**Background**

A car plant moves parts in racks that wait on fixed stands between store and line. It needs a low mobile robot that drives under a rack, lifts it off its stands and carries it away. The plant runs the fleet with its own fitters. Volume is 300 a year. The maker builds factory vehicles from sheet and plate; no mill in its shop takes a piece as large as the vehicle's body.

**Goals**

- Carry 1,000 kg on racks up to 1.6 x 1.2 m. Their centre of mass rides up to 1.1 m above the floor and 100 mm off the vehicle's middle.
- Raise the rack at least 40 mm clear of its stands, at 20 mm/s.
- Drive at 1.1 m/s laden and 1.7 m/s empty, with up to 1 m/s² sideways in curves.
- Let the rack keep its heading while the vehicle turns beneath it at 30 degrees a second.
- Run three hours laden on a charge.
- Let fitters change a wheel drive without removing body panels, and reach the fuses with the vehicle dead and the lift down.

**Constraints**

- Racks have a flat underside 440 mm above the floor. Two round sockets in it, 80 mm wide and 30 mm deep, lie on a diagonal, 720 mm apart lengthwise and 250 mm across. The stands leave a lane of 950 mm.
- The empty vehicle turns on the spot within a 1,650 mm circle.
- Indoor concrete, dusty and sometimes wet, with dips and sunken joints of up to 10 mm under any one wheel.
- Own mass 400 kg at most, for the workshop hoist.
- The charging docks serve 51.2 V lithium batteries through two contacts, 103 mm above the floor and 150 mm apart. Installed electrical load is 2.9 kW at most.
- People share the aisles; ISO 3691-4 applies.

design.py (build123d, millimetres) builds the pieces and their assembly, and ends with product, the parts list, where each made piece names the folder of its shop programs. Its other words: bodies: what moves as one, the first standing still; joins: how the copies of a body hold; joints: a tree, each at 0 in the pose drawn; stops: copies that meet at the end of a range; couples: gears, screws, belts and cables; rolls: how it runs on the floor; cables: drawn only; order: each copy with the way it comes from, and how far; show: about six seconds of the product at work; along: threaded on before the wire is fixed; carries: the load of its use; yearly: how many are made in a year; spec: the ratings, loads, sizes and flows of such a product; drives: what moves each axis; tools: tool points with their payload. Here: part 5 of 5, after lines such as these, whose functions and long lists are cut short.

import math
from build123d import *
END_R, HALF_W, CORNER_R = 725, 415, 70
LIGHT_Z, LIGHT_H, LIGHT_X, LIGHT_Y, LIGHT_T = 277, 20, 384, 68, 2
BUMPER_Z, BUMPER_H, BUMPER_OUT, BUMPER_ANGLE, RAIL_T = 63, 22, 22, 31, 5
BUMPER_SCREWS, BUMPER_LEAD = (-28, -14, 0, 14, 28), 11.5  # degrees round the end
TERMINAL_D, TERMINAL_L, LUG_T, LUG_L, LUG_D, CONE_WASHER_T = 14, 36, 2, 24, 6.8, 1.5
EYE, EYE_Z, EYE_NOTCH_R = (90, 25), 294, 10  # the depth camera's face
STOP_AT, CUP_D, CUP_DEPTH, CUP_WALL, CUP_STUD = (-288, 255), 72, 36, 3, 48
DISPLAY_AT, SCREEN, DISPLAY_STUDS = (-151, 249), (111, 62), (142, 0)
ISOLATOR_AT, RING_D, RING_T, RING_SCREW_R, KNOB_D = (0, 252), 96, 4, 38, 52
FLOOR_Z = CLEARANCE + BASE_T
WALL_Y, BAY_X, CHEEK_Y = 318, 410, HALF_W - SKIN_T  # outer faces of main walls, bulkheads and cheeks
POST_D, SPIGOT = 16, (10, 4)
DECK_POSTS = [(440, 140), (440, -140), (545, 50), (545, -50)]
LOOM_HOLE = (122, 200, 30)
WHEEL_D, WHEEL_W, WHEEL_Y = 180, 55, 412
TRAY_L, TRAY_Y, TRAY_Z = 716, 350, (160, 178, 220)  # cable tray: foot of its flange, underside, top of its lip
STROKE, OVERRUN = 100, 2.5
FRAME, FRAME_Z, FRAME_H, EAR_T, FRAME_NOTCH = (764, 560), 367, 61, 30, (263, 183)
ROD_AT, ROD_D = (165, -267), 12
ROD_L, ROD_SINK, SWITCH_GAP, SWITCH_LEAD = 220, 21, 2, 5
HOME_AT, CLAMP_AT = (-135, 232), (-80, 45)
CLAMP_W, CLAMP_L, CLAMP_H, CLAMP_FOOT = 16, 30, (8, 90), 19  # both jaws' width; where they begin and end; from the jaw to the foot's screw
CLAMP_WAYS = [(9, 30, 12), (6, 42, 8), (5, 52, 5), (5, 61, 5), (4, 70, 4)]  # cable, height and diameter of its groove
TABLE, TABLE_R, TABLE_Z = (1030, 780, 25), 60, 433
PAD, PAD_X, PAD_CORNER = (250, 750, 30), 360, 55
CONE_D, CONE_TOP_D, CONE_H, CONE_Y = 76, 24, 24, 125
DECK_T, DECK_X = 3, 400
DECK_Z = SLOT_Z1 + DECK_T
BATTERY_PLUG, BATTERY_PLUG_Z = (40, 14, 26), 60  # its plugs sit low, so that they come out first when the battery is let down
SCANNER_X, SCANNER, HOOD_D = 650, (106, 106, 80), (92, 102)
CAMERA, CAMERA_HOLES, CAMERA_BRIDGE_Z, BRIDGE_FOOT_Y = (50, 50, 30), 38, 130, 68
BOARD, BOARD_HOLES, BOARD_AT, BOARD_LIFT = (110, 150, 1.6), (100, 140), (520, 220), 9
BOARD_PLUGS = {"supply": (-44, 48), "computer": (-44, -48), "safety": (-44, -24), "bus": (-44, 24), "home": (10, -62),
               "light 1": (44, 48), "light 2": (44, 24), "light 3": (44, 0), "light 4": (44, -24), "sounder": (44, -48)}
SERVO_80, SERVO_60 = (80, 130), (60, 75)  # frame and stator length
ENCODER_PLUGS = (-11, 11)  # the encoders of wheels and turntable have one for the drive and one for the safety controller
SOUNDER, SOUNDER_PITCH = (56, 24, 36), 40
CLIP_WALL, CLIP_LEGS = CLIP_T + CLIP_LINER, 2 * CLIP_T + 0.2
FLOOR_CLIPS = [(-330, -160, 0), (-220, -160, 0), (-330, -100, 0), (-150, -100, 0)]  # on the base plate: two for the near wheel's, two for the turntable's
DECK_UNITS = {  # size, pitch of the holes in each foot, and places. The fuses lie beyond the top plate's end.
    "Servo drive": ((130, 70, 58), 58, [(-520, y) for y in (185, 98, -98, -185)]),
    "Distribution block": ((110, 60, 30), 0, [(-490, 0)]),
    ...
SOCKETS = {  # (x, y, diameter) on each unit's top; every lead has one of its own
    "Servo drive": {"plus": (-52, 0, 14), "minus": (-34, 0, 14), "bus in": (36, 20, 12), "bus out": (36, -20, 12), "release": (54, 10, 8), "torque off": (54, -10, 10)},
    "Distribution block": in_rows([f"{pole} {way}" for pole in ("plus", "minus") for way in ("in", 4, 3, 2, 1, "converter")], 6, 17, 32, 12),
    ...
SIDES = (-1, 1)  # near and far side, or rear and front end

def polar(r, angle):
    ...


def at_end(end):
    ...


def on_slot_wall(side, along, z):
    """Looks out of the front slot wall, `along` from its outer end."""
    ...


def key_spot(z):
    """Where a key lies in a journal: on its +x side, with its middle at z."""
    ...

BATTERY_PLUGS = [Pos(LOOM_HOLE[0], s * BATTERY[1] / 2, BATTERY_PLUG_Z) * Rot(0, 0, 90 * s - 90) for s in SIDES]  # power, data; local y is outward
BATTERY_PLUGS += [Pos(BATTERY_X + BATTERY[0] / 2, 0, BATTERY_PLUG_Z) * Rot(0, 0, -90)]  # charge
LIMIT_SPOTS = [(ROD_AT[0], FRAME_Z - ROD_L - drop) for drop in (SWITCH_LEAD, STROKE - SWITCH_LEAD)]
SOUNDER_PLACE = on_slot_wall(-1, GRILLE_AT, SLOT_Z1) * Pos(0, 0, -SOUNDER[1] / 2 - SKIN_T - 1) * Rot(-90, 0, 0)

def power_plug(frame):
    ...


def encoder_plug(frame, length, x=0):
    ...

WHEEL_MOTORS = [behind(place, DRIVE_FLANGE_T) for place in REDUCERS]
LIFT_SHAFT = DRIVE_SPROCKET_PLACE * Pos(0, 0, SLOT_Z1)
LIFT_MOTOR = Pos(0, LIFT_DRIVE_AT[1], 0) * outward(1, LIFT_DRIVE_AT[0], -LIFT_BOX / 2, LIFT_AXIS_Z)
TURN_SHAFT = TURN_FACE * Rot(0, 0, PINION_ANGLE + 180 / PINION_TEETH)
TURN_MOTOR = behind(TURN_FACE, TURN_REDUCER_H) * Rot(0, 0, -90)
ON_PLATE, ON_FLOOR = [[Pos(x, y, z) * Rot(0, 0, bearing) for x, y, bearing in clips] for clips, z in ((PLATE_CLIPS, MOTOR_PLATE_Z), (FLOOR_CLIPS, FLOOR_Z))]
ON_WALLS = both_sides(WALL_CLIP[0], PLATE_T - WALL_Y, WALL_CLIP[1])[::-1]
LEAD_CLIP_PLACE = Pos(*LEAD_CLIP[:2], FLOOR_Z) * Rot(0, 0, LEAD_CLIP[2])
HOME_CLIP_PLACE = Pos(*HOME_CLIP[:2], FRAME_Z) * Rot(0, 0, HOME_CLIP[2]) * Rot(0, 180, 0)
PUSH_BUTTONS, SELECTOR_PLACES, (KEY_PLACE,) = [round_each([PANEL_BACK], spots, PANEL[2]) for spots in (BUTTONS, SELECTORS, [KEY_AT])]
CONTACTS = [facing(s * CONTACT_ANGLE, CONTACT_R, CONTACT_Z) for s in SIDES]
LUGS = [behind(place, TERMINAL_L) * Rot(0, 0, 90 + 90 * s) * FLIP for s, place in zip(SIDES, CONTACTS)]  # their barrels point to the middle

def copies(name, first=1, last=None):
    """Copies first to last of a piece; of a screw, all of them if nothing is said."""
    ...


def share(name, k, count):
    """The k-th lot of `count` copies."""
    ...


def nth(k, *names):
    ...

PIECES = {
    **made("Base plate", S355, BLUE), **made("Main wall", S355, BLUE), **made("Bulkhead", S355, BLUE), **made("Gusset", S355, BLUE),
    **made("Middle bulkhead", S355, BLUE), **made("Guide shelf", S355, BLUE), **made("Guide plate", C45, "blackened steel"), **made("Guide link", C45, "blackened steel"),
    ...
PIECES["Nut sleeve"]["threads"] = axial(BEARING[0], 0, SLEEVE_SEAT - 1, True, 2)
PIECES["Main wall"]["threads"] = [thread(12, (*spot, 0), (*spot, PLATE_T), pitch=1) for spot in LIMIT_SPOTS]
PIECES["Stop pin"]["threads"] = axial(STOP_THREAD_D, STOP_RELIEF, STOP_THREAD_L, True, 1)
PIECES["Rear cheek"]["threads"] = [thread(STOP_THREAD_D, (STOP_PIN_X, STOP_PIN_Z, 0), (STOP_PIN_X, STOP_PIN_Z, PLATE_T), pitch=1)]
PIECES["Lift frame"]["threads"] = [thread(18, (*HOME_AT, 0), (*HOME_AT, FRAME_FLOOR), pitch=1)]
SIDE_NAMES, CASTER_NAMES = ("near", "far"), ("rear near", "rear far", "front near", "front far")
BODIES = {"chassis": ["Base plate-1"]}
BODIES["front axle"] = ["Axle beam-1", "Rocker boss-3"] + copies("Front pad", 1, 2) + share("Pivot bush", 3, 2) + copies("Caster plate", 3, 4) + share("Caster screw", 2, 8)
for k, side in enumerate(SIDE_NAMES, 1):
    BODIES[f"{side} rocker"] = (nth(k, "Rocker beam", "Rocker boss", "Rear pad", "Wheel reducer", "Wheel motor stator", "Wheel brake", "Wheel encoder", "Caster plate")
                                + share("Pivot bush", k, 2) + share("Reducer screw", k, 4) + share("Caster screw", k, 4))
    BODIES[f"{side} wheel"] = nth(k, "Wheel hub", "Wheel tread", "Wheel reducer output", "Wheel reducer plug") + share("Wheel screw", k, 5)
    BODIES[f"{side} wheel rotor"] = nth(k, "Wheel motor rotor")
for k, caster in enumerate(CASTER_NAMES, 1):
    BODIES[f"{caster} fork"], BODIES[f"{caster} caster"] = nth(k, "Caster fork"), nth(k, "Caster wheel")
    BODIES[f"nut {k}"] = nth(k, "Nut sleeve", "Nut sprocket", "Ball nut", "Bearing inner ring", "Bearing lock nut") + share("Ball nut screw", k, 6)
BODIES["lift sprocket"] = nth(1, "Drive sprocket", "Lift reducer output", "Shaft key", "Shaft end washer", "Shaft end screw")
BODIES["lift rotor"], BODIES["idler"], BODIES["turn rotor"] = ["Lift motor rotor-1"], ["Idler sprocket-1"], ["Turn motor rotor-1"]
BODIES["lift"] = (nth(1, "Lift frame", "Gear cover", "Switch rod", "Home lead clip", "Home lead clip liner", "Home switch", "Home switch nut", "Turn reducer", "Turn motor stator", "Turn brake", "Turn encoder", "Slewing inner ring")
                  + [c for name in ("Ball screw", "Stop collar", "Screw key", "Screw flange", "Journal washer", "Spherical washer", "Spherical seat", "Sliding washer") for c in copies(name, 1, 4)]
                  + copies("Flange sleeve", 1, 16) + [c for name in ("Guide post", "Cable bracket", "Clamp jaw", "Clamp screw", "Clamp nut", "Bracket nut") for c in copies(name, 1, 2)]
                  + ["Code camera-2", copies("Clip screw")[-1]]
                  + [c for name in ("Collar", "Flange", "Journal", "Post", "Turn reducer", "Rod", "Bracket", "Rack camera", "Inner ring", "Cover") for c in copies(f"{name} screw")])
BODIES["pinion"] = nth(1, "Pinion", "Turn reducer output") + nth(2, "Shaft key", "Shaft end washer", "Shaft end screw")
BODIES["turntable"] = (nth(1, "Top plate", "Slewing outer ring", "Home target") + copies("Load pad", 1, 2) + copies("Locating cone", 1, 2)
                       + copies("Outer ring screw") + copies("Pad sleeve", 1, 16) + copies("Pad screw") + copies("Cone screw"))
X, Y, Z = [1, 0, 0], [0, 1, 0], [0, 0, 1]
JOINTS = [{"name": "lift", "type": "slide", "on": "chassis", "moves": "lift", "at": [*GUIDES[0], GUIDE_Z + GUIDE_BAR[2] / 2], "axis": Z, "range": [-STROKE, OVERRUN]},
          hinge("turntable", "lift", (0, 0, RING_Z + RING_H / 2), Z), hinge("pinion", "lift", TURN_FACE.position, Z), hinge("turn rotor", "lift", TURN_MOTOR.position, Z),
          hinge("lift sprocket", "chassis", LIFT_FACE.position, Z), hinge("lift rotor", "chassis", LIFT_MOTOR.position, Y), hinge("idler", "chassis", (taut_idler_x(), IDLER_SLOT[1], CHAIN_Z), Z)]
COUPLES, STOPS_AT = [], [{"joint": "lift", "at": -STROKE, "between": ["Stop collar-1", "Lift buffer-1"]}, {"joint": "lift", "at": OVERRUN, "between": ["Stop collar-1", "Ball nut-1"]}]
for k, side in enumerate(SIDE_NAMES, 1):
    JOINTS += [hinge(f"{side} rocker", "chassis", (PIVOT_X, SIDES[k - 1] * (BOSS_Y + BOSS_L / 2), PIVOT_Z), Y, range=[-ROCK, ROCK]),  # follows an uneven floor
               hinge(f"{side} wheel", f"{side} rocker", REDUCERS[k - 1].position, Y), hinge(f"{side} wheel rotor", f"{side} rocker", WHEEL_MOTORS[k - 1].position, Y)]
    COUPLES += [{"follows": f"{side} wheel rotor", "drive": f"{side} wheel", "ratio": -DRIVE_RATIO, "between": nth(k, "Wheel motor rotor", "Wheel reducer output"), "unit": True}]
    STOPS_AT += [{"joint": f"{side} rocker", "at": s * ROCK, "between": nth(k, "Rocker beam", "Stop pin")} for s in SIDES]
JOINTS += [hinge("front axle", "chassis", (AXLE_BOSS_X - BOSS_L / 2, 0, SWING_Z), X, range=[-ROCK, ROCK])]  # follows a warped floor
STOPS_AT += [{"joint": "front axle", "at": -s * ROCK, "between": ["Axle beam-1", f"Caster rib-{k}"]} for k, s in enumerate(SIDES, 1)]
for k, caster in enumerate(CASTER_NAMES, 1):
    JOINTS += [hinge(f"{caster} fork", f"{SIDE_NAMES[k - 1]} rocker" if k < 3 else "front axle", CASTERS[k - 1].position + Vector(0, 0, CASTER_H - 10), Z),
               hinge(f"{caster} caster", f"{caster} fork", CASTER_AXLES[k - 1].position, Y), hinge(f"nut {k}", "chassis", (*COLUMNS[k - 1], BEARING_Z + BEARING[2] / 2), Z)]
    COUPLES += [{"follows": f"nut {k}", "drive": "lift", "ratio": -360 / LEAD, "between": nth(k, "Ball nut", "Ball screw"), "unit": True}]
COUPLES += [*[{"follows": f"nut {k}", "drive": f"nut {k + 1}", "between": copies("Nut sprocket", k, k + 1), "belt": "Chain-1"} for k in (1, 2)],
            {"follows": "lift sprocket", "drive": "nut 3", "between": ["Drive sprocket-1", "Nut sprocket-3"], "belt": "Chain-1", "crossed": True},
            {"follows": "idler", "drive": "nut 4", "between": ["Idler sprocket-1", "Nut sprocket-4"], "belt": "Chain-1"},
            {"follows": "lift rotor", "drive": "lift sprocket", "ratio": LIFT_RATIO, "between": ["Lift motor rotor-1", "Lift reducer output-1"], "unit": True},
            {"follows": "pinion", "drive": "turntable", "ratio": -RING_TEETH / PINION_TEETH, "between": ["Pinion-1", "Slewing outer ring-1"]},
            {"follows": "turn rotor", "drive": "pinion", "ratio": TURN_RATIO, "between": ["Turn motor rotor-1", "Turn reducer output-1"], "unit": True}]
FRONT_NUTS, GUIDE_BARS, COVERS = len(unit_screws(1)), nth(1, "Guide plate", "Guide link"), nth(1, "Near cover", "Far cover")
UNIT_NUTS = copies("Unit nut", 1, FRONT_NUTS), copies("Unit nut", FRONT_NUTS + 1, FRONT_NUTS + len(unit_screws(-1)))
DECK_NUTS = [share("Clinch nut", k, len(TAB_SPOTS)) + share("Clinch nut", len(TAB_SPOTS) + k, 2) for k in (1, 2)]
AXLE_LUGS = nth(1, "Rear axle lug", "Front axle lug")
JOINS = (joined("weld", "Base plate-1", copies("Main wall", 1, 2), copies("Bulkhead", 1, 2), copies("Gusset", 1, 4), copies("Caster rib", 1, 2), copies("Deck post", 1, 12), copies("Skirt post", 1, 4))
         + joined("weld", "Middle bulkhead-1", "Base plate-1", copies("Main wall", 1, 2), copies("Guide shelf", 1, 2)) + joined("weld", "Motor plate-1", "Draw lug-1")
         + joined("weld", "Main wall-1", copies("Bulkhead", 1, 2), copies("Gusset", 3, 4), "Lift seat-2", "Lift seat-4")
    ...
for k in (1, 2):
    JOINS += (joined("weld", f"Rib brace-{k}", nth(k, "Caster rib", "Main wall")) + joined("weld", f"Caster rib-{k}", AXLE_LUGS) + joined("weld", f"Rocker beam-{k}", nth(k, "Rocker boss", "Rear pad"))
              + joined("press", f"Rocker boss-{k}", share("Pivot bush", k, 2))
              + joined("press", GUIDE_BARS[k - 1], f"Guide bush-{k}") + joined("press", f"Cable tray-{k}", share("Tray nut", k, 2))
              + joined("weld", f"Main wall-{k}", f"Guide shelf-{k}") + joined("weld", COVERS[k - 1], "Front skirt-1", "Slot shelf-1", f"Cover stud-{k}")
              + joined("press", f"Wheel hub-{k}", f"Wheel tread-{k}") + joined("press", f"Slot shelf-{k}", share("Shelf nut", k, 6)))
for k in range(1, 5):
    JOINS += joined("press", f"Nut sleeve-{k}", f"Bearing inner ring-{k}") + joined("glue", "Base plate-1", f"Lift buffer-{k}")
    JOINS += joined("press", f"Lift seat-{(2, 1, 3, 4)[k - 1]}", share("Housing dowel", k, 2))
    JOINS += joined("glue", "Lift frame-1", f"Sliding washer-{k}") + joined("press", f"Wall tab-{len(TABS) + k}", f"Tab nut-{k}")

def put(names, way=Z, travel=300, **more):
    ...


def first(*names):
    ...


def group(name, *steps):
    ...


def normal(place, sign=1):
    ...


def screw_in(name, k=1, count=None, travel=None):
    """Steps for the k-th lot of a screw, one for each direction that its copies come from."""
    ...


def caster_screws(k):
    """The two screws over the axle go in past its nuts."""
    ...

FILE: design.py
def motor_parts(role, k=1):
    return nth(k, *[f"{role} {part}" for part in ("reducer", "reducer output", "motor stator", "motor rotor", "brake", "encoder")])


def clips_on(name, numbers, way=Z, travel=300):
    return [put(nth(k, name, f"{name} liner"), way, travel) for k in numbers]


def units_on(end):
    return [f"{name}-{k}" for name, (_, _, places) in DECK_UNITS.items() for k, (x, _) in enumerate(places, 1) if x * end > 0]


BELOW, NEAR, FAR, REAR = [0, 0, -1], [0, -1, 0], [0, 1, 0], [-1, 0, 0]
OUTWARD, INWARD = (NEAR, FAR), (FAR, NEAR)
ORDER = [first("Base plate-1"), put(copies("Main wall", 1, 2)), put(copies("Bulkhead", 1, 2)), put(copies("Gusset", 1, 4)), put(copies("Caster rib", 1, 2)),
         put("Middle bulkhead-1"), put(copies("Guide shelf", 1, 2)),
         put(copies("Rib brace", 1, 2)), put(copies("Lift seat", 1, 4)), put(nth(1, "Rear cheek", "Front cheek"), NEAR, 20), put(nth(2, "Rear cheek", "Front cheek"), FAR, 20),
         put(copies("Deck post", 1, 12) + copies("Skirt post", 1, 4)), put(AXLE_LUGS),
         put(copies("Housing dowel", 1, 8)), put(copies("Guide washer", 1, 4)),
         *[step for k, bar in enumerate(GUIDE_BARS, 1) for step in (group(f"guide {k}", first(bar), put(f"Guide bush-{k}")), put(f"@guide {k}"))], put(copies("Guide screw", 1, 4)),
         put(["Grommet-1", "Grommet-3"], NEAR, 15), put(["Grommet-2", "Grommet-4"], FAR, 15),
         *[{"put": [f"Limit switch-{k}"], "path": [[0, 40, 0], [0, 0, 200]]} for k in (2, 1)], put(copies("Limit switch nut", 1, 2), NEAR, 40),
         group("front axle", first("Axle beam-1"), put("Rocker boss-3", REAR, 30), put("Front pad-1", NEAR, 100), put("Front pad-2", FAR, 100), put("Pivot bush-5", X, 30), put("Pivot bush-6", REAR, 30)),
         put("@front axle"), put("Pivot pin-3", X, 130), put("Axle cap-1", X, 10), *screw_in("Axle cap screw")]
for k, side in enumerate(SIDE_NAMES, 1):
    out, inward = OUTWARD[k - 1], INWARD[k - 1]
    ORDER += [group(f"{side} wheel", first(f"Wheel hub-{k}"), put(f"Wheel tread-{k}", inward, WHEEL_W)),
              group(f"{side} rocker", first(f"Rocker beam-{k}"), put(f"Rocker boss-{k}", out, 30), put(f"Rear pad-{k}", inward, 20),
                    put(f"Pivot bush-{2 * k - 1}", inward, 30), put(f"Pivot bush-{2 * k}", out, 30),
                    put(motor_parts("Wheel", k) + [f"Wheel reducer plug-{k}"], inward, 95), *screw_in("Reducer screw", k, 4), put(f"@{side} wheel", out, 60), *screw_in("Wheel screw", k, 5),
                    put(nth(k, "Caster plate", "Caster fork", "Caster wheel"), BELOW, 100), *caster_screws(k)),
              group(f"{side} tray", first(f"Cable tray-{k}"), put(share("Tray nut", k, 2), inward, 5), put(f"Wheel guard-{k}", out, 10), *screw_in("Wheel guard screw", k, 2)),
              put(f"@{side} tray"), *screw_in("Cable tray screw", k, 4),
              put(nth(k + 2, "Caster plate", "Caster fork", "Caster wheel"), BELOW, 100), *caster_screws(k + 2)]
for k in (1, 2):
    ORDER += [group(f"cable clamp {k}", first(f"Clamp jaw-{2 * k - 1}"), put(f"Clamp jaw-{2 * k}", X, 10), put(f"Cable bracket-{2 * k - 1}", X, 10), put(f"Cable bracket-{2 * k}", REAR, 10),
                    *screw_in("Clamp screw", k, 2), put(share("Clamp nut", k, 2), REAR, 12)),
              *clips_on("Cable clip", [7 + k], INWARD[k - 1], 20), *screw_in("Clip screw", 7 + k, 1)]
ORDER += [put("@cable clamp 2"), *screw_in("Clamp foot screw"), *clips_on("Cable clip", range(4, 8)), *clips_on("Lead clip", [1]),
          put(copies("Clip screw", 4, 7) + ["Clip screw-10"]), put(copies("Lift buffer", 1, 4))]
for k in range(1, 5):
    ORDER += [put(share("Housing shim", k, 4)), put(f"Lift housing-{k}"),
              group(f"cartridge {k}", first(f"Nut sleeve-{k}"), put(nth(k, "Bearing inner ring", "Bearing outer ring"), BELOW, 60), put(f"Bearing lock nut-{k}", BELOW, 20)),
              put(f"@cartridge {k}"), put(f"Bearing cap-{k}"), *screw_in("Housing screw", k, 4), put(f"Nut sprocket-{k}"),
              group(f"spindle {k}", first(*nth(k, "Ball screw", "Ball nut")), put(f"Stop collar-{k}", BELOW, 20), *screw_in("Collar screw", k, 1), put(f"Screw key-{k}", X, 10)),
              put(f"@spindle {k}"), *screw_in("Ball nut screw", k, 6)]
ORDER += [group("lift drive", first("Motor plate-1"), put("Draw lug-1"), put(motor_parts("Lift"), BELOW, 80), *screw_in("Lift reducer screw"), put("Shaft key-1", normal(LIFT_SHAFT * key_spot(0)), 10),
                put("Drive sprocket-1"), put("Shaft end washer-1"), *screw_in("Shaft end screw", 1, 1), put("Idler spacer-1"), put("Idler washer-2"), put(nth(1, "Idler bearing", "Idler sprocket")),
                *screw_in("Idler bolt"), put("Idler washer-1", BELOW, 25), put("Idler nut-1", BELOW, 25), *screw_in("Draw screw")),
          put("@lift drive"), *screw_in("Motor plate screw"), *clips_on("Cable clip", (1, 2, 3)), *screw_in("Clip screw", 1, 3),
          group("floor camera", first("Camera bridge-1"), put("Code camera-1", BELOW, 100), *screw_in("Floor camera screw")), put("@floor camera"), *screw_in("Bridge screw"),
          put(copies("Guard standoff", 1, 10)), put(copies("Side rail", 1, 2) + ["Front rail-1"]), *screw_in("Rail screw"),
          {"put": ["Chain-1"], "in_place": "opened"}, put(copies("Chain keeper", 1, 4)), put("Chain guard-1"), *screw_in("Guard screw")]
for k in (1, 2):
    ORDER += [group(f"contact {k}", first(f"Contact block-{k}"), put(f"Charge contact-{k}", normal(CONTACTS[k - 1]), 10),
                    put(share("Contact washer", k, 2), normal(CONTACTS[k - 1], -1), 10), *screw_in("Contact screw", k, 2),
                    *[put(f"{name}-{k}", normal(LUGS[k - 1]), 40) for name in ("Terminal post", "Cable lug", "Terminal washer")], *screw_in("Terminal screw", k, 1)),
              put(f"@contact {k}"), put(share("Contact washer", k + 2, 2)), *screw_in("Block screw", k, 2)]
for k, (end, name) in enumerate(((1, "Front"), (-1, "Rear")), 1):
    extras = [put(copies("Board standoff", 1, 4), BELOW, 15), put("Sounder-1", BELOW, 10), *screw_in("Sounder screw")] if end > 0 else []
    shelf_nuts = [put(share("Shelf nut", 2 * k + j - 1, 3), normal(at_end(end) * on_slot_wall(side, 0, 0), -1), 5) for j, side in enumerate(SIDES)]
    covers = [step for j in (0, 1) for step in (put(COVERS[j], Vector(1, SIDES[j], 0).normalized(), 20), put(f"Cover stud-{j + 1}", INWARD[j], 20))] if end > 0 else []
    cover_nuts = [put(f"Cover nut-{j + 1}", INWARD[j], 12) for j in (0, 1)] if end > 0 else []
    ORDER += [group(f"{name} shelf", first(f"Slot shelf-{k}"), *shelf_nuts),
              group(f"{name} skirt", first(f"{name} skirt-1"), put(f"@{name} shelf"), *covers, put(f"Safety edge-{k}", [end, 0, 0], 20), *screw_in("Edge screw", k, 5)),
              put(f"@{name} skirt", Z, 400), *cover_nuts, *screw_in("Shelf screw", k, 2), put(f"Slot wall-{k}"), *screw_in("Slot wall screw", k, 6),
              group(f"{name} deck", first(f"{name} deck-1"), put(DECK_NUTS[k - 1] + UNIT_NUTS[k - 1], BELOW, 5), *extras, put(nth(k, "Scanner", "Scanner hood")), *screw_in("Scanner screw", k, 4)),
              put(f"@{name} deck"), *screw_in("Deck screw", k, 4)]
for k in (1, 2):
    ORDER += [group(f"stop {k}", first(f"Stop cup-{k}"), put(nth(k, "Stop button barrel", "Stop button head"), OUTWARD[k - 1], 55), put(f"Stop button contacts-{k}", INWARD[k - 1], 20))]
CORNER_WAYS = [Vector(a, b, 0).normalized() for a, b in ((1, 1), (1, -1), (-1, 1), (-1, -1))]
ORDER += [group("button panel", first("Button plate-1"), put("Key switch plate-1", NEAR, 5),
                put(copies("Push button bezel", 1, 3), NEAR, 5), put(nth(1, "Red button", "Green button", "Blue button", "Key switch") + copies("Selector", 1, 2), NEAR, 25),
                put(copies("Push button contacts", 1, 3) + copies("Selector contacts", 1, 2) + ["Key switch contacts-1"], FAR, 20)),
          group("upper wall", first("Front wall-1"), put("Rear wall-1", REAR, 20), put(copies("Wall tab", 1, 16) + ["Camera shelf-1"]), put(copies("Tab nut", 1, 4), BELOW, 5),
                put("Panel frame-1", FAR, 20),
                put(copies("Weld stud", 1, 2) + copies("Weld stud", 5, 6), FAR, 20), put(copies("Weld stud", 3, 4), NEAR, 20),
                *[put(f"LED band-{k}", Z, 50) for k in range(1, 5)], *[put(f"Light strip-{k}", way, 20) for k, way in enumerate(CORNER_WAYS, 1)],
                put("@stop 1", FAR, 50), put("@stop 2", NEAR, 50), put(nth(1, "Display", "Display screen"), FAR, 20),
                put(copies("Stud nut", 1, 2) + copies("Stud nut", 5, 6), FAR, 12), put(copies("Stud nut", 3, 4), NEAR, 12),
                put("Isolator-1", FAR, 20), put("Isolator ring-1", NEAR, 20), *screw_in("Ring screw"), put("Isolator knob-1", NEAR, 20), put("@button panel", NEAR, 55), *screw_in("Panel screw"),
                put(nth(1, "Depth camera", "Depth camera glass"), X, 30), *screw_in("Depth camera screw")),
          put("@upper wall"), *screw_in("Apron screw"), put(copies("Lid standoff", 1, 12) + copies("Short standoff", 1, 4) + copies("Inner standoff", 1, 4)), put(copies("Lid stud", 1, 4)),
          put(units_on(1) + units_on(-1) + ["IO board-1"]), *screw_in("Front unit screw", travel=150), *screw_in("Rear unit screw", travel=150),
          *screw_in("Board screw"), put(copies("Screw flange", 1, 4)), put(copies("Journal washer", 1, 4)), *screw_in("Journal screw"),
          *[put(nth(k, "Spherical washer", "Spherical seat")) for k in range(1, 5)],
          group("lift frame", first("Lift frame-1"), put(copies("Sliding washer", 1, 4), BELOW, 15), put(copies("Guide post", 1, 2), BELOW, 15), *screw_in("Post screw"),
                put(motor_parts("Turn"), BELOW, 60), *screw_in("Turn reducer screw"), put("Switch rod-1", BELOW, 10), *screw_in("Rod screw"),
                put("Code camera-2", BELOW, 25), *screw_in("Rack camera screw"), put("@cable clamp 1", BELOW, 10), *screw_in("Bracket screw"), put(copies("Bracket nut", 1, 2), BELOW, 12),
                *clips_on("Home lead clip", [1], BELOW, 10), *screw_in("Clip screw", 11, 1),
                put("Home switch-1", BELOW, 70), put("Home switch nut-1", BELOW, 30), put("Shaft key-2", normal(TURN_SHAFT * key_spot(0)), 8), put("Pinion-1"), put("Shaft end washer-2"),
                *screw_in("Shaft end screw", 2, 1), put(nth(1, "Slewing inner ring", "Slewing outer ring")), *screw_in("Inner ring screw"), put("Gear cover-1"), *screw_in("Cover screw")),
          put("@lift frame"), put(copies("Flange sleeve", 1, 16)), *screw_in("Flange screw"),
          group("table", first("Top plate-1"), put(copies("Load pad", 1, 2)), put(copies("Pad sleeve", 1, 16)), *screw_in("Pad screw"), put(copies("Locating cone", 1, 2)), *screw_in("Cone screw"), *screw_in("Home target")),
          put("@table"), *screw_in("Outer ring screw")]
for k, side in enumerate(SIDE_NAMES, 1):  # a rocker goes in, and comes out for service, with skin, decks and lift in place
    ORDER += [put(f"@{side} rocker", BELOW, 200), put(f"Pivot pin-{k}", OUTWARD[k - 1], 130),
              {"put": [f"Stop pin-{k}"], "path": [[0, -106 * SIDES[k - 1], 0], [0, 0, -55], [0, 16 * SIDES[k - 1], 0], [0, 0, -100]]},  # through the caster's bay
              put(nth(k, "Pivot cap", "Stop cap"), OUTWARD[k - 1], 10), *screw_in("Pivot cap screw", k, 6), *screw_in("Stop cap screw", k, 1)]
ORDER += [put("Front lid-1", X, 800), put("Rear lid-1", REAR, 800), *screw_in("Lid screw"),
          group("battery", first("Battery tray-1"), put("Battery-1"), *screw_in("Battery screw")), put("@battery", BELOW, 250), *screw_in("Belly screw"),
          put(nth(1, "Earthing strap", "Strap eyelet"), BELOW, 30), *screw_in("Strap screw")]


def cable(d, finish, *route, bend=4):
    """Straight runs between the points, with corners of `bend` diameters' radius. A body's name says what carries the points after it."""
    runs, through = [["chassis"]], []
    for item in route:
        runs += [[item]] if isinstance(item, str) else []
        runs[-1] += [] if isinstance(item, str) else [Vector(item)]
    for body, *points in [run for run in runs if len(run) > 1]:
        ways = [(b - a).normalized() for a, b in zip(points, points[1:])]
        marks = [(points[0], ways[0])]
        for corner, before, after in zip(points[1:], ways, ways[1:]):
            back = bend * d * math.tan(math.radians(before.get_angle(after)) / 2)
            marks += [(corner - before * back, before), (corner + after * back, after)]
        through += [[body, [round(v, 1) for v in point], [round(v, 3) for v in way]] for point, way in marks + [(points[-1], ways[-1])]]
    return {"d": d, "finish": finish, "through": through}


LOOM_Z = 298  # cables cross the decks at this height, under the lid


def socket(name, port, k=1):
    size, _, places = DECK_UNITS[name]
    return places[k - 1][0] + SOCKETS[name][port][0], places[k - 1][1] + SOCKETS[name][port][1], DECK_Z + size[2] + 8


def board_plug(name):
    return BOARD_AT[0] + BOARD_PLUGS[name][0], BOARD_AT[1] + BOARD_PLUGS[name][1], DECK_Z + BOARD_LIFT + BOARD[2]


def rise(point):
    return [point, (*point[:2], LOOM_Z)]


def drop(point):
    return rise(point)[::-1]


def link(d, finish, start, end):
    """A cable between two sockets on the same deck."""
    return cable(d, finish, *rise(start), *drop(end))


def to_safety(port):
    return drop(socket("Safety controller", port))


def lane(side, number, *xs):
    """A lane of a cable tray. At a deck (-1 or 1 for x) it climbs to the loom's height."""
    y, z = side * (WALL_Y + 7 + 6 * (number % 4)), TRAY_Z[1] + 6 + 7 * (number // 4)
    ends = [[(x * 415, y, LOOM_Z), (x * 352, y, z)] if x in SIDES else [(x, y, z)] for x in xs]
    return ends[0] + ends[1][::-1]


def through_wall(side, x, z, number):
    """Out through a grommet and forward along the tray, to the front deck."""
    y = lane(side, number, 1, 1)[0][1]
    return [(x, side * (WALL_Y - 50), z), (x, side * (WALL_Y + 22), z), (x + 45, y, z), *lane(side, number, x + 90, 1)]


def drive_socket(k, encoder, straight):
    size, _, places = DECK_UNITS["Servo drive"]
    x, y = places[k - 1][0] + size[0] / 2 + 6, places[k - 1][1] + (15 if encoder else -15)
    return [(x, y, DECK_Z + 28), (x + straight, y, DECK_Z + 28)]


def into_plug(motor, size, encoder, straight, x=0):
    plug = motor * (encoder_plug(*size, x) if encoder else power_plug(size[0]))
    return [(plug * Pos(0, 0, straight)).position, plug.position]


def clipped(clip, before, after, y=0, z=0, bore=15):
    """Straight through a P-clip, y and z off its middle."""
    return [(clip * Pos(x, y, bore / 2 + CLIP_WALL + z)).position for x in (-before, after)]

def lift_loop(way, lead_in):
    """From the lift to the chassis. Between the two clamps the cable hangs in a loop as long as a half circle, inside those of the ways before it."""
    (x, y), height = CLAMP_AT, CLAMP_WAYS[way][1]
    top, bottom, mouth = FRAME_Z - height, FLOOR_Z + height, y + CLAMP_L / 2
    belly = [(x, mouth + (top - bottom) / 2, (top + bottom - STROKE) / 2 - s) for s in SIDES]
    return [(x, y - lead_in, top), (x, mouth, top), "chassis", *belly, "chassis", (x, mouth, bottom), (x, y - CLAMP_L, bottom)]


def to_wheel(k, encoder, beside):
    """From the clip on the main wall in a free arch, which follows the rocker, down into a wheel motor's plug."""
    side, (above, plug) = SIDES[k], into_plug(WHEEL_MOTORS[k], SERVO_80, encoder, 55 if encoder else 42, -SIDES[k] * ENCODER_PLUGS[1])
    crest = [(-60, side * 298, 200), (-15, side * 292, 208)] if encoder else [(-42, side * 280, 186)]
    return [*clipped(ON_WALLS[k], side * (44 + side * beside), side * 8, beside), f"{SIDE_NAMES[k]} rocker", *crest, above, plug]


def along_floor(y, z, number):
    """A thin lead's way from the middle bay: through the clip on the base plate and the near wall's rear grommet, at (y, z) in the bundle."""
    return [*clipped(LEAD_CLIP_PLACE, -25, 2 * z + y - 25, 2.5 * y, 2.5 * z, 12), *through_wall(-1, -LOOM_HOLE[0] - 5 * y, LOOM_HOLE[1] + 5 * z, number)]


def to_stop(side, x):
    """Up from the tray into a stop button's contact block, x off its middle."""
    return [(x - side * STOP_AT[0], side * 337, z) for z in (200, STOP_AT[1] - 15)]


def from_panel(place, depth, x=0):
    return [(place * Pos(x, 0, -z)).position for z in (depth, 72)]


def from_battery(k, offset, z):
    """Up the battery's flank from one of its plugs."""
    start = (BATTERY_PLUGS[k] * Pos(offset, BATTERY_PLUG[1] / 2, 0)).position
    return [start, (start.X, start.Y, z)]


def under_deck(y):
    """Round the front deck's inner edge, from below."""
    return [(DECK_X + 40, y, 160), (DECK_X - 12, y, 160), (DECK_X - 12, y, 205), (DECK_X + 25, y, 225), (DECK_X + 25, y, LOOM_Z)]


# Supply rails
#   51.2 V: battery (150 A peak) - two-pole isolator - 63 A fuse - contactors 2 and 1 in series - distribution block - the four servo drives, in 10 mm2.
#           The precharge resistor bridges contactor 1. The battery's switched charge port takes 30 A from the two contacts.
#   24 V:   converter (10 A), fed through the 10 A control fuse ahead of the contactors - I/O board, which fuses it for computer, safety controller, lights and sounder.
#           The computer feeds radio, gyro, display and cameras; the safety controller feeds scanners and contactor coils.
# Motors: drive 1 far wheel, 2 lift, 3 turntable, 4 near wheel. Each has an orange cable (3 x 2.5 mm2 for 20 A, 60 A peak, and a pair from
#   the drive's 24 V brake output), a green encoder cable and a yellow torque-off cable of its own. The bus cable carries only CAN and 24 V.
# Safety inputs: both stop buttons, both edges, both scanners, the buttons, the key, both selectors, the release unit's monitor contact, both limit
#   switches of the lift, and the second outputs of the wheels' and the turntable's encoders. The home switch ends on the I/O board.
# Safety outputs: both contactors, and for each drive a pair of channels that takes its torque off and closes its brake. A stop drops them all;
#   in a curve, only after the drives have braked the wheels at 1 m/s2.
#   The lift has torque only while the wheels stand and both fields are clear; the turntable likewise, or while the robot turns on the spot.
#   In travel both are braked. Wheel speed, direction and turntable angle pick the fields; unless the lift is down, the laden fields and speed hold.
# Recovery: the release unit opens both wheel brakes from its standby battery, so that the robot can be pushed, but only while its loop is shut:
#   loop out - near stop's third NC - second selector's NO - far stop's third NC - loop in. Letting go of the knob, or either stop, closes the brakes,
#   with or without 24 V. While that selector's NC or the unit's monitor contact is open, no drive gets torque. The first selector enables jogging.
# The cables to the lift frame and the rockers are drag-chain types with PUR jackets. The motor cables lie in P-clips, well under the chain.
RED, DARK, ORANGE, GREEN, SIGNAL, YELLOW = [f"{colour} rubber" for colour in ("red", "black", "orange", "green", "grey", "yellow")]
POLE_Y, (PLUS_Z, MINUS_Z) = -CHEEK_Y + 48, (ISOLATOR_AT[1] + 12, ISOLATOR_AT[1] - 12)
LOOM_X, LOOM_HOLE_Z = LOOM_HOLE[:2]
PANEL_SWITCHES = [(place, 45.5, port) for place, port in zip(PUSH_BUTTONS + [KEY_PLACE], ("red", "green", "blue", "key"))] + list(zip(SELECTOR_PLACES, (31.5, 31.5), ("selector", "release selector")))
OVER_AXLE = [(x, DECK_POSTS[2][1] + POST_D / 2 + 3, 130) for x in (615, 525)]  # the front edge's lead crosses the axle near its pivot, tied to a deck post
MOTOR_PAIR = [(0, 9, ORANGE, -3), (1, 6, GREEN, 4.5)]  # power and encoder cable, and where each lies in a clip
CABLES = [
    cable(7, RED, *from_battery(0, -5, LOOM_HOLE_Z), (LOOM_X + 5, POLE_Y, LOOM_HOLE_Z), (LOOM_X + 5, POLE_Y, PLUS_Z), (36, POLE_Y, PLUS_Z)),
    cable(7, DARK, *from_battery(0, 5, LOOM_HOLE_Z), (LOOM_X - 5, POLE_Y + 5, LOOM_HOLE_Z), (85, POLE_Y, MINUS_Z), (36, POLE_Y, MINUS_Z)),
    cable(7, RED, (-36, POLE_Y, PLUS_Z), (-110, POLE_Y, PLUS_Z), (-160, -343, 245), (-215, -343, 212), (-365, -343, 212), (-425, -343, LOOM_Z), *drop(socket("Main fuse", "in"))),
    cable(7, DARK, (-36, POLE_Y, MINUS_Z), (-75, POLE_Y, MINUS_Z), (-140, -334, 235), (-195, -334, 212), (-365, -334, 212), (-425, -334, LOOM_Z), *drop(socket("Distribution block", "minus in"))),
    link(7, RED, socket("Main fuse", "out"), socket("Contactor", "in", 2)),
    link(7, RED, socket("Contactor", "out", 2), socket("Contactor", "in")),
    link(7, RED, socket("Contactor", "out"), socket("Distribution block", "plus in")),
    *[link(7, finish, socket("Distribution block", f"{pole} {k}"), socket("Servo drive", pole, k)) for finish, pole in ((RED, "plus"), (DARK, "minus")) for k in (1, 2, 3, 4)],
    *[cable(6, SIGNAL, *rise(socket("Servo drive", "bus out", k)), *drop(socket("Servo drive", "bus in", k + 1)), bend=3.5) for k in (1, 2, 3)],
    *[link(3, RED, socket("Precharge resistor", end), socket("Contactor", f"{end} tap")) for end in ("in", "out")],
    link(4, RED, socket("Main fuse", "tap"), socket("Control fuse", "in")),
    link(4, RED, socket("Control fuse", "out"), socket("Converter", "plus")),
    link(4, DARK, socket("Distribution block", "minus converter"), socket("Converter", "minus")),
    *[cable(7, finish, *from_battery(2, -10 * s, 165), (450, 10 * s, 165), *[(place * Pos(LUG_L + run, 0, LUG_D / 2)).position for run in (32, 0)])
      for s, place, finish in zip(SIDES, LUGS, (RED, DARK))],

    # motors and encoders
    *[cable(d, finish, *drive_socket(1, e, 38 - 10 * e), *clipped(ON_PLATE[0], 25, 0, y), *clipped(ON_PLATE[1], 117 - y / 2, 46 - y, y), *to_wheel(1, e, y)) for e, d, finish, y in MOTOR_PAIR],
    *[cable(d, finish, *drive_socket(4, e, 16), (-385, FLOOR_CLIPS[0][1] + y, 210), *clipped(ON_FLOOR[0], 55, 0, y), *clipped(ON_FLOOR[1], 0, 46 + y, y), *to_wheel(0, e, y))
      for e, d, finish, y in MOTOR_PAIR],
    *[cable(d, finish, *drive_socket(2, e, 18), *clipped(ON_PLATE[2], 26, 105 if e else 42, z=y), *into_plug(LIFT_MOTOR, SERVO_80, e, 41), bend=3.5) for e, d, finish, y in MOTOR_PAIR],
    *[cable(d, finish, "lift", *into_plug(TURN_MOTOR, SERVO_60, e, 45 + 15 * e, ENCODER_PLUGS[1])[::-1], *lift_loop(e, 120),
            *clipped(ON_FLOOR[3], 0, 70 - 16 * e, y)[::-1], *clipped(ON_FLOOR[2], 55, 0, y)[::-1], *drive_socket(3, e, 62)[::-1]) for e, d, finish, y in MOTOR_PAIR],

    # 24 V and data
    cable(6, DARK, *rise(socket("Converter", "board")), *lane(1, 0, -1, 1), *drop(board_plug("supply"))),
    cable(6, SIGNAL, *rise(socket("Servo drive", "bus in")), *lane(1, 1, -1, 1), *to_safety("drives")),
    link(5, DARK, board_plug("computer"), socket("Computer", "supply")),
    link(5, DARK, board_plug("safety"), socket("Safety controller", "supply")),
    link(5, SIGNAL, board_plug("bus"), socket("Computer", "board")),
    link(5, SIGNAL, socket("Safety controller", "computer"), socket("Computer", "safety")),
    link(5, SIGNAL, socket("Radio", "computer"), socket("Computer", "radio")),
    link(4, SIGNAL, socket("Gyro", "computer"), socket("Computer", "gyro")),
    cable(4, DARK, (END_R - EYE[1], -20, EYE_Z), (660, -20, EYE_Z), *drop(socket("Computer", "depth camera"))),
    cable(5, SIGNAL, *from_battery(1, 0, LOOM_HOLE_Z), *through_wall(1, LOOM_X, LOOM_HOLE_Z, 8), *drop(socket("Computer", "battery"))),
    cable(5, SIGNAL, (DISPLAY_AT[0], -CHEEK_Y + 30, 230), (DISPLAY_AT[0], -335, 230), *lane(-1, 9, -90, 1), *drop(socket("Computer", "display"))),
    cable(5, SIGNAL, (-33, 0, CAMERA_BRIDGE_Z - 15), (-56, 0, CAMERA_BRIDGE_Z - 15), *along_floor(-1, -1, 5), *drop(socket("Computer", "floor camera"))),
    cable(5, DARK, "lift", (-33, 0, FRAME_Z - 15), (-45, 0, FRAME_Z - 15), *lift_loop(3, 40), *along_floor(1, 1, 4), *drop(socket("Computer", "rack camera"))),
    cable(4, DARK, "lift", (*HOME_AT, TABLE_Z - 92), (*HOME_AT, FRAME_Z - 52), *clipped(HOME_CLIP_PLACE, 30, 20, bore=4), (HOME_AT[0], 0, FRAME_Z - CLAMP_WAYS[4][1]),
          *lift_loop(4, 40), *along_floor(-1, 1, 6), *drop(board_plug("home"))),
    *[cable(4, DARK, (405, s * (CHEEK_Y - 4), LIGHT_Z), (405, s * 380, LIGHT_Z), (430, s * 330, LOOM_Z), *drop(board_plug(f"light {k}"))) for k, s in ((1, 1), (2, -1))],
    *[cable(4, DARK, (-395, s * (CHEEK_Y - 4), LIGHT_Z), (-395, s * 375, LIGHT_Z), (-365, s * 340, 240), *lane(s, 7, -320, 1), *drop(board_plug(f"light {k}"))) for k, s in ((3, 1), (4, -1))],
    cable(4, DARK, *[(SOUNDER_PLACE * Pos(0, y, -22)).position for y in (SOUNDER[1] / 2, 45)], *under_deck(-105), *drop(board_plug("sounder"))),

    # safety circuit
    *[cable(4, YELLOW, *rise(socket("Contactor", "coil", k)), *lane(-1, k - 1, -1, 1), *to_safety(f"contactor {k}")) for k in (1, 2)],
    *[cable(5, YELLOW, *rise(socket("Servo drive", "torque off", k)), *lane(1, number, -1, 1), *to_safety(f"torque off {k}")) for k, number in enumerate((4, 5, 6, 9), 1)],
    *[cable(5, YELLOW, *to_stop(s, 0)[::-1], *lane(s, 10, 1, 1)[2:], *to_safety(f"{side} stop")) for s, side in zip(SIDES, SIDE_NAMES)],
    *[cable(5, YELLOW, f"{side} rocker", *into_plug(WHEEL_MOTORS[k], SERVO_80, 1, 45, ENCODER_PLUGS[1] * s)[::-1], (-25, s * 185, 198),
            "chassis", (-80, s * 255, LOOM_HOLE_Z), *through_wall(s, 8 - LOOM_X, LOOM_HOLE_Z, 11 if k else 8), *to_safety(f"{side} encoder")) for k, (s, side) in enumerate(zip(SIDES, SIDE_NAMES))],
    cable(5, YELLOW, "lift", *into_plug(TURN_MOTOR, SERVO_60, 1, 70, ENCODER_PLUGS[0])[::-1], *lift_loop(2, 120), *along_floor(1, -1, 11), *to_safety("turn encoder")),
    *[cable(4, YELLOW, (x, ROD_AT[1] - ROD_D / 2 - SWITCH_GAP - 74, z), (x, -368 - 5 * k, z), (x - 8, -355 - 5 * k, 232), (x + 35, -331, 232), *lane(-1, 12 + k, 250, 1), *to_safety(port))
      for k, ((x, z), port) in enumerate(zip(LIMIT_SPOTS, ("lift up", "lift down")))],
    cable(6, YELLOW, *rise((SCANNER_X - 30, 0, DECK_Z + SCANNER[2] + 8)), *to_safety("front scanner")),
    cable(6, YELLOW, *rise((30 - SCANNER_X, 0, DECK_Z + SCANNER[2] + 8)), *lane(1, 2, -1, 1), *to_safety("rear scanner")),
    cable(4, YELLOW, *[(*polar(r, BUMPER_LEAD), BUMPER_Z) for r in (END_R, 660)], *OVER_AXLE, (480, 105, 160), *under_deck(105), *to_safety("front edge")),
    cable(4, YELLOW, *[(*polar(-r, BUMPER_LEAD), BUMPER_Z) for r in (END_R, 660)], (-480, -95, 110), *[(-x, y, z) for x, y, z in under_deck(-125)], (-445, -160, LOOM_Z), *lane(-1, 2, -1, 1), *to_safety("rear edge")),
    *[cable(3, SIGNAL, *from_panel(place, depth), *lane(-1, 14 + k, 325, 1), *to_safety(port)) for k, (place, depth, port) in enumerate(PANEL_SWITCHES)],

    # brake release
    link(4, DARK, socket("Converter", "release"), socket("Brake release", "supply")),
    *[link(4, DARK, socket("Brake release", side), socket("Servo drive", "release", k)) for side, k in (("far", 1), ("near", 4))],
    cable(3, YELLOW, *rise(socket("Brake release", "loop out")), *lane(-1, 3, -1, -1)[:2], *to_stop(-1, -9)),
    cable(3, YELLOW, *to_stop(-1, 9)[::-1], *lane(-1, 3, -220, 170), *from_panel(SELECTOR_PLACES[1], 31.5, -7)[::-1]),
    cable(3, YELLOW, *from_panel(SELECTOR_PLACES[1], 31.5, 7), *lane(-1, 3, 325, 1), (445, -290, LOOM_Z), (445, 290, LOOM_Z), *lane(1, 13, 1, 1)[:2], *to_stop(1, 9)),
    cable(3, YELLOW, *to_stop(1, -9)[::-1], *lane(1, 3, 220, -1), *drop(socket("Brake release", "loop in"))),
    cable(3, YELLOW, *rise(socket("Brake release", "monitor")), *lane(1, 12, -1, 1), *to_safety("release unit")),
]

product = {
    "name": "Rack-lifting mobile robot, 1,000 kg",
    "yearly": 300,
    "pieces": PIECES,
    "bodies": BODIES,
    "joins": JOINS,
    "joints": JOINTS,
    "stops": STOPS_AT,
    "couples": COUPLES,
    "rolls": {"along": X, "wheels": [[f"{side} wheel", f"Wheel tread-{k}"] for k, side in enumerate(SIDE_NAMES, 1)] + [[f"{name} caster", f"Caster wheel-{k}"] for k, name in enumerate(CASTER_NAMES, 1)]},
    "drives": [  # motor torque x ratio x efficiency. The wheels give their rated torque to 150 rpm (1.4 m/s), and reach 225 rpm unloaded.
        *[{"joint": f"{side} wheel", "by": nth(k, "Wheel motor stator", "Wheel motor rotor"), "rated": 40, "peak": 120, "speed": 1350, "brake": True} for k, side in enumerate(SIDE_NAMES, 1)],
        {"joint": "lift", "by": nth(1, "Lift motor stator", "Lift motor rotor"), "rated": 28000, "peak": 56000, "speed": 20, "brake": True},
        {"joint": "turntable", "by": nth(1, "Turn motor stator", "Turn motor rotor"), "rated": 450, "peak": 900, "speed": 30, "brake": True}],
    "tools": [{"on": "Top plate-1", "at": [0, 0, TABLE_Z + TABLE[2] + PAD[2]], "payload_kg": 1000}],
    "carries": [{"on": copies("Load pad", 1, 2), "newtons": 9810}],
    "cables": CABLES,
    "order": ORDER,
    "show": [{"move": {"lift": -STROKE}, "seconds": 1}, {"move": {"roll": 500}, "seconds": 1.5}, {"light": True, "move": {"lift": 0}, "seconds": 1.5},
             {"move": {"turntable": 90}, "seconds": 1}, {"move": {"roll": 0}, "seconds": 1}, {"move": {"turntable": 0}, "seconds": 1}],
    "spec": {"size": [2 * (END_R + BUMPER_OUT), None, TABLE_Z + TABLE[2] + PAD[2] + CONE_H], "volts": 51.2, "watts": 2900,
             "grams": 300000},
}
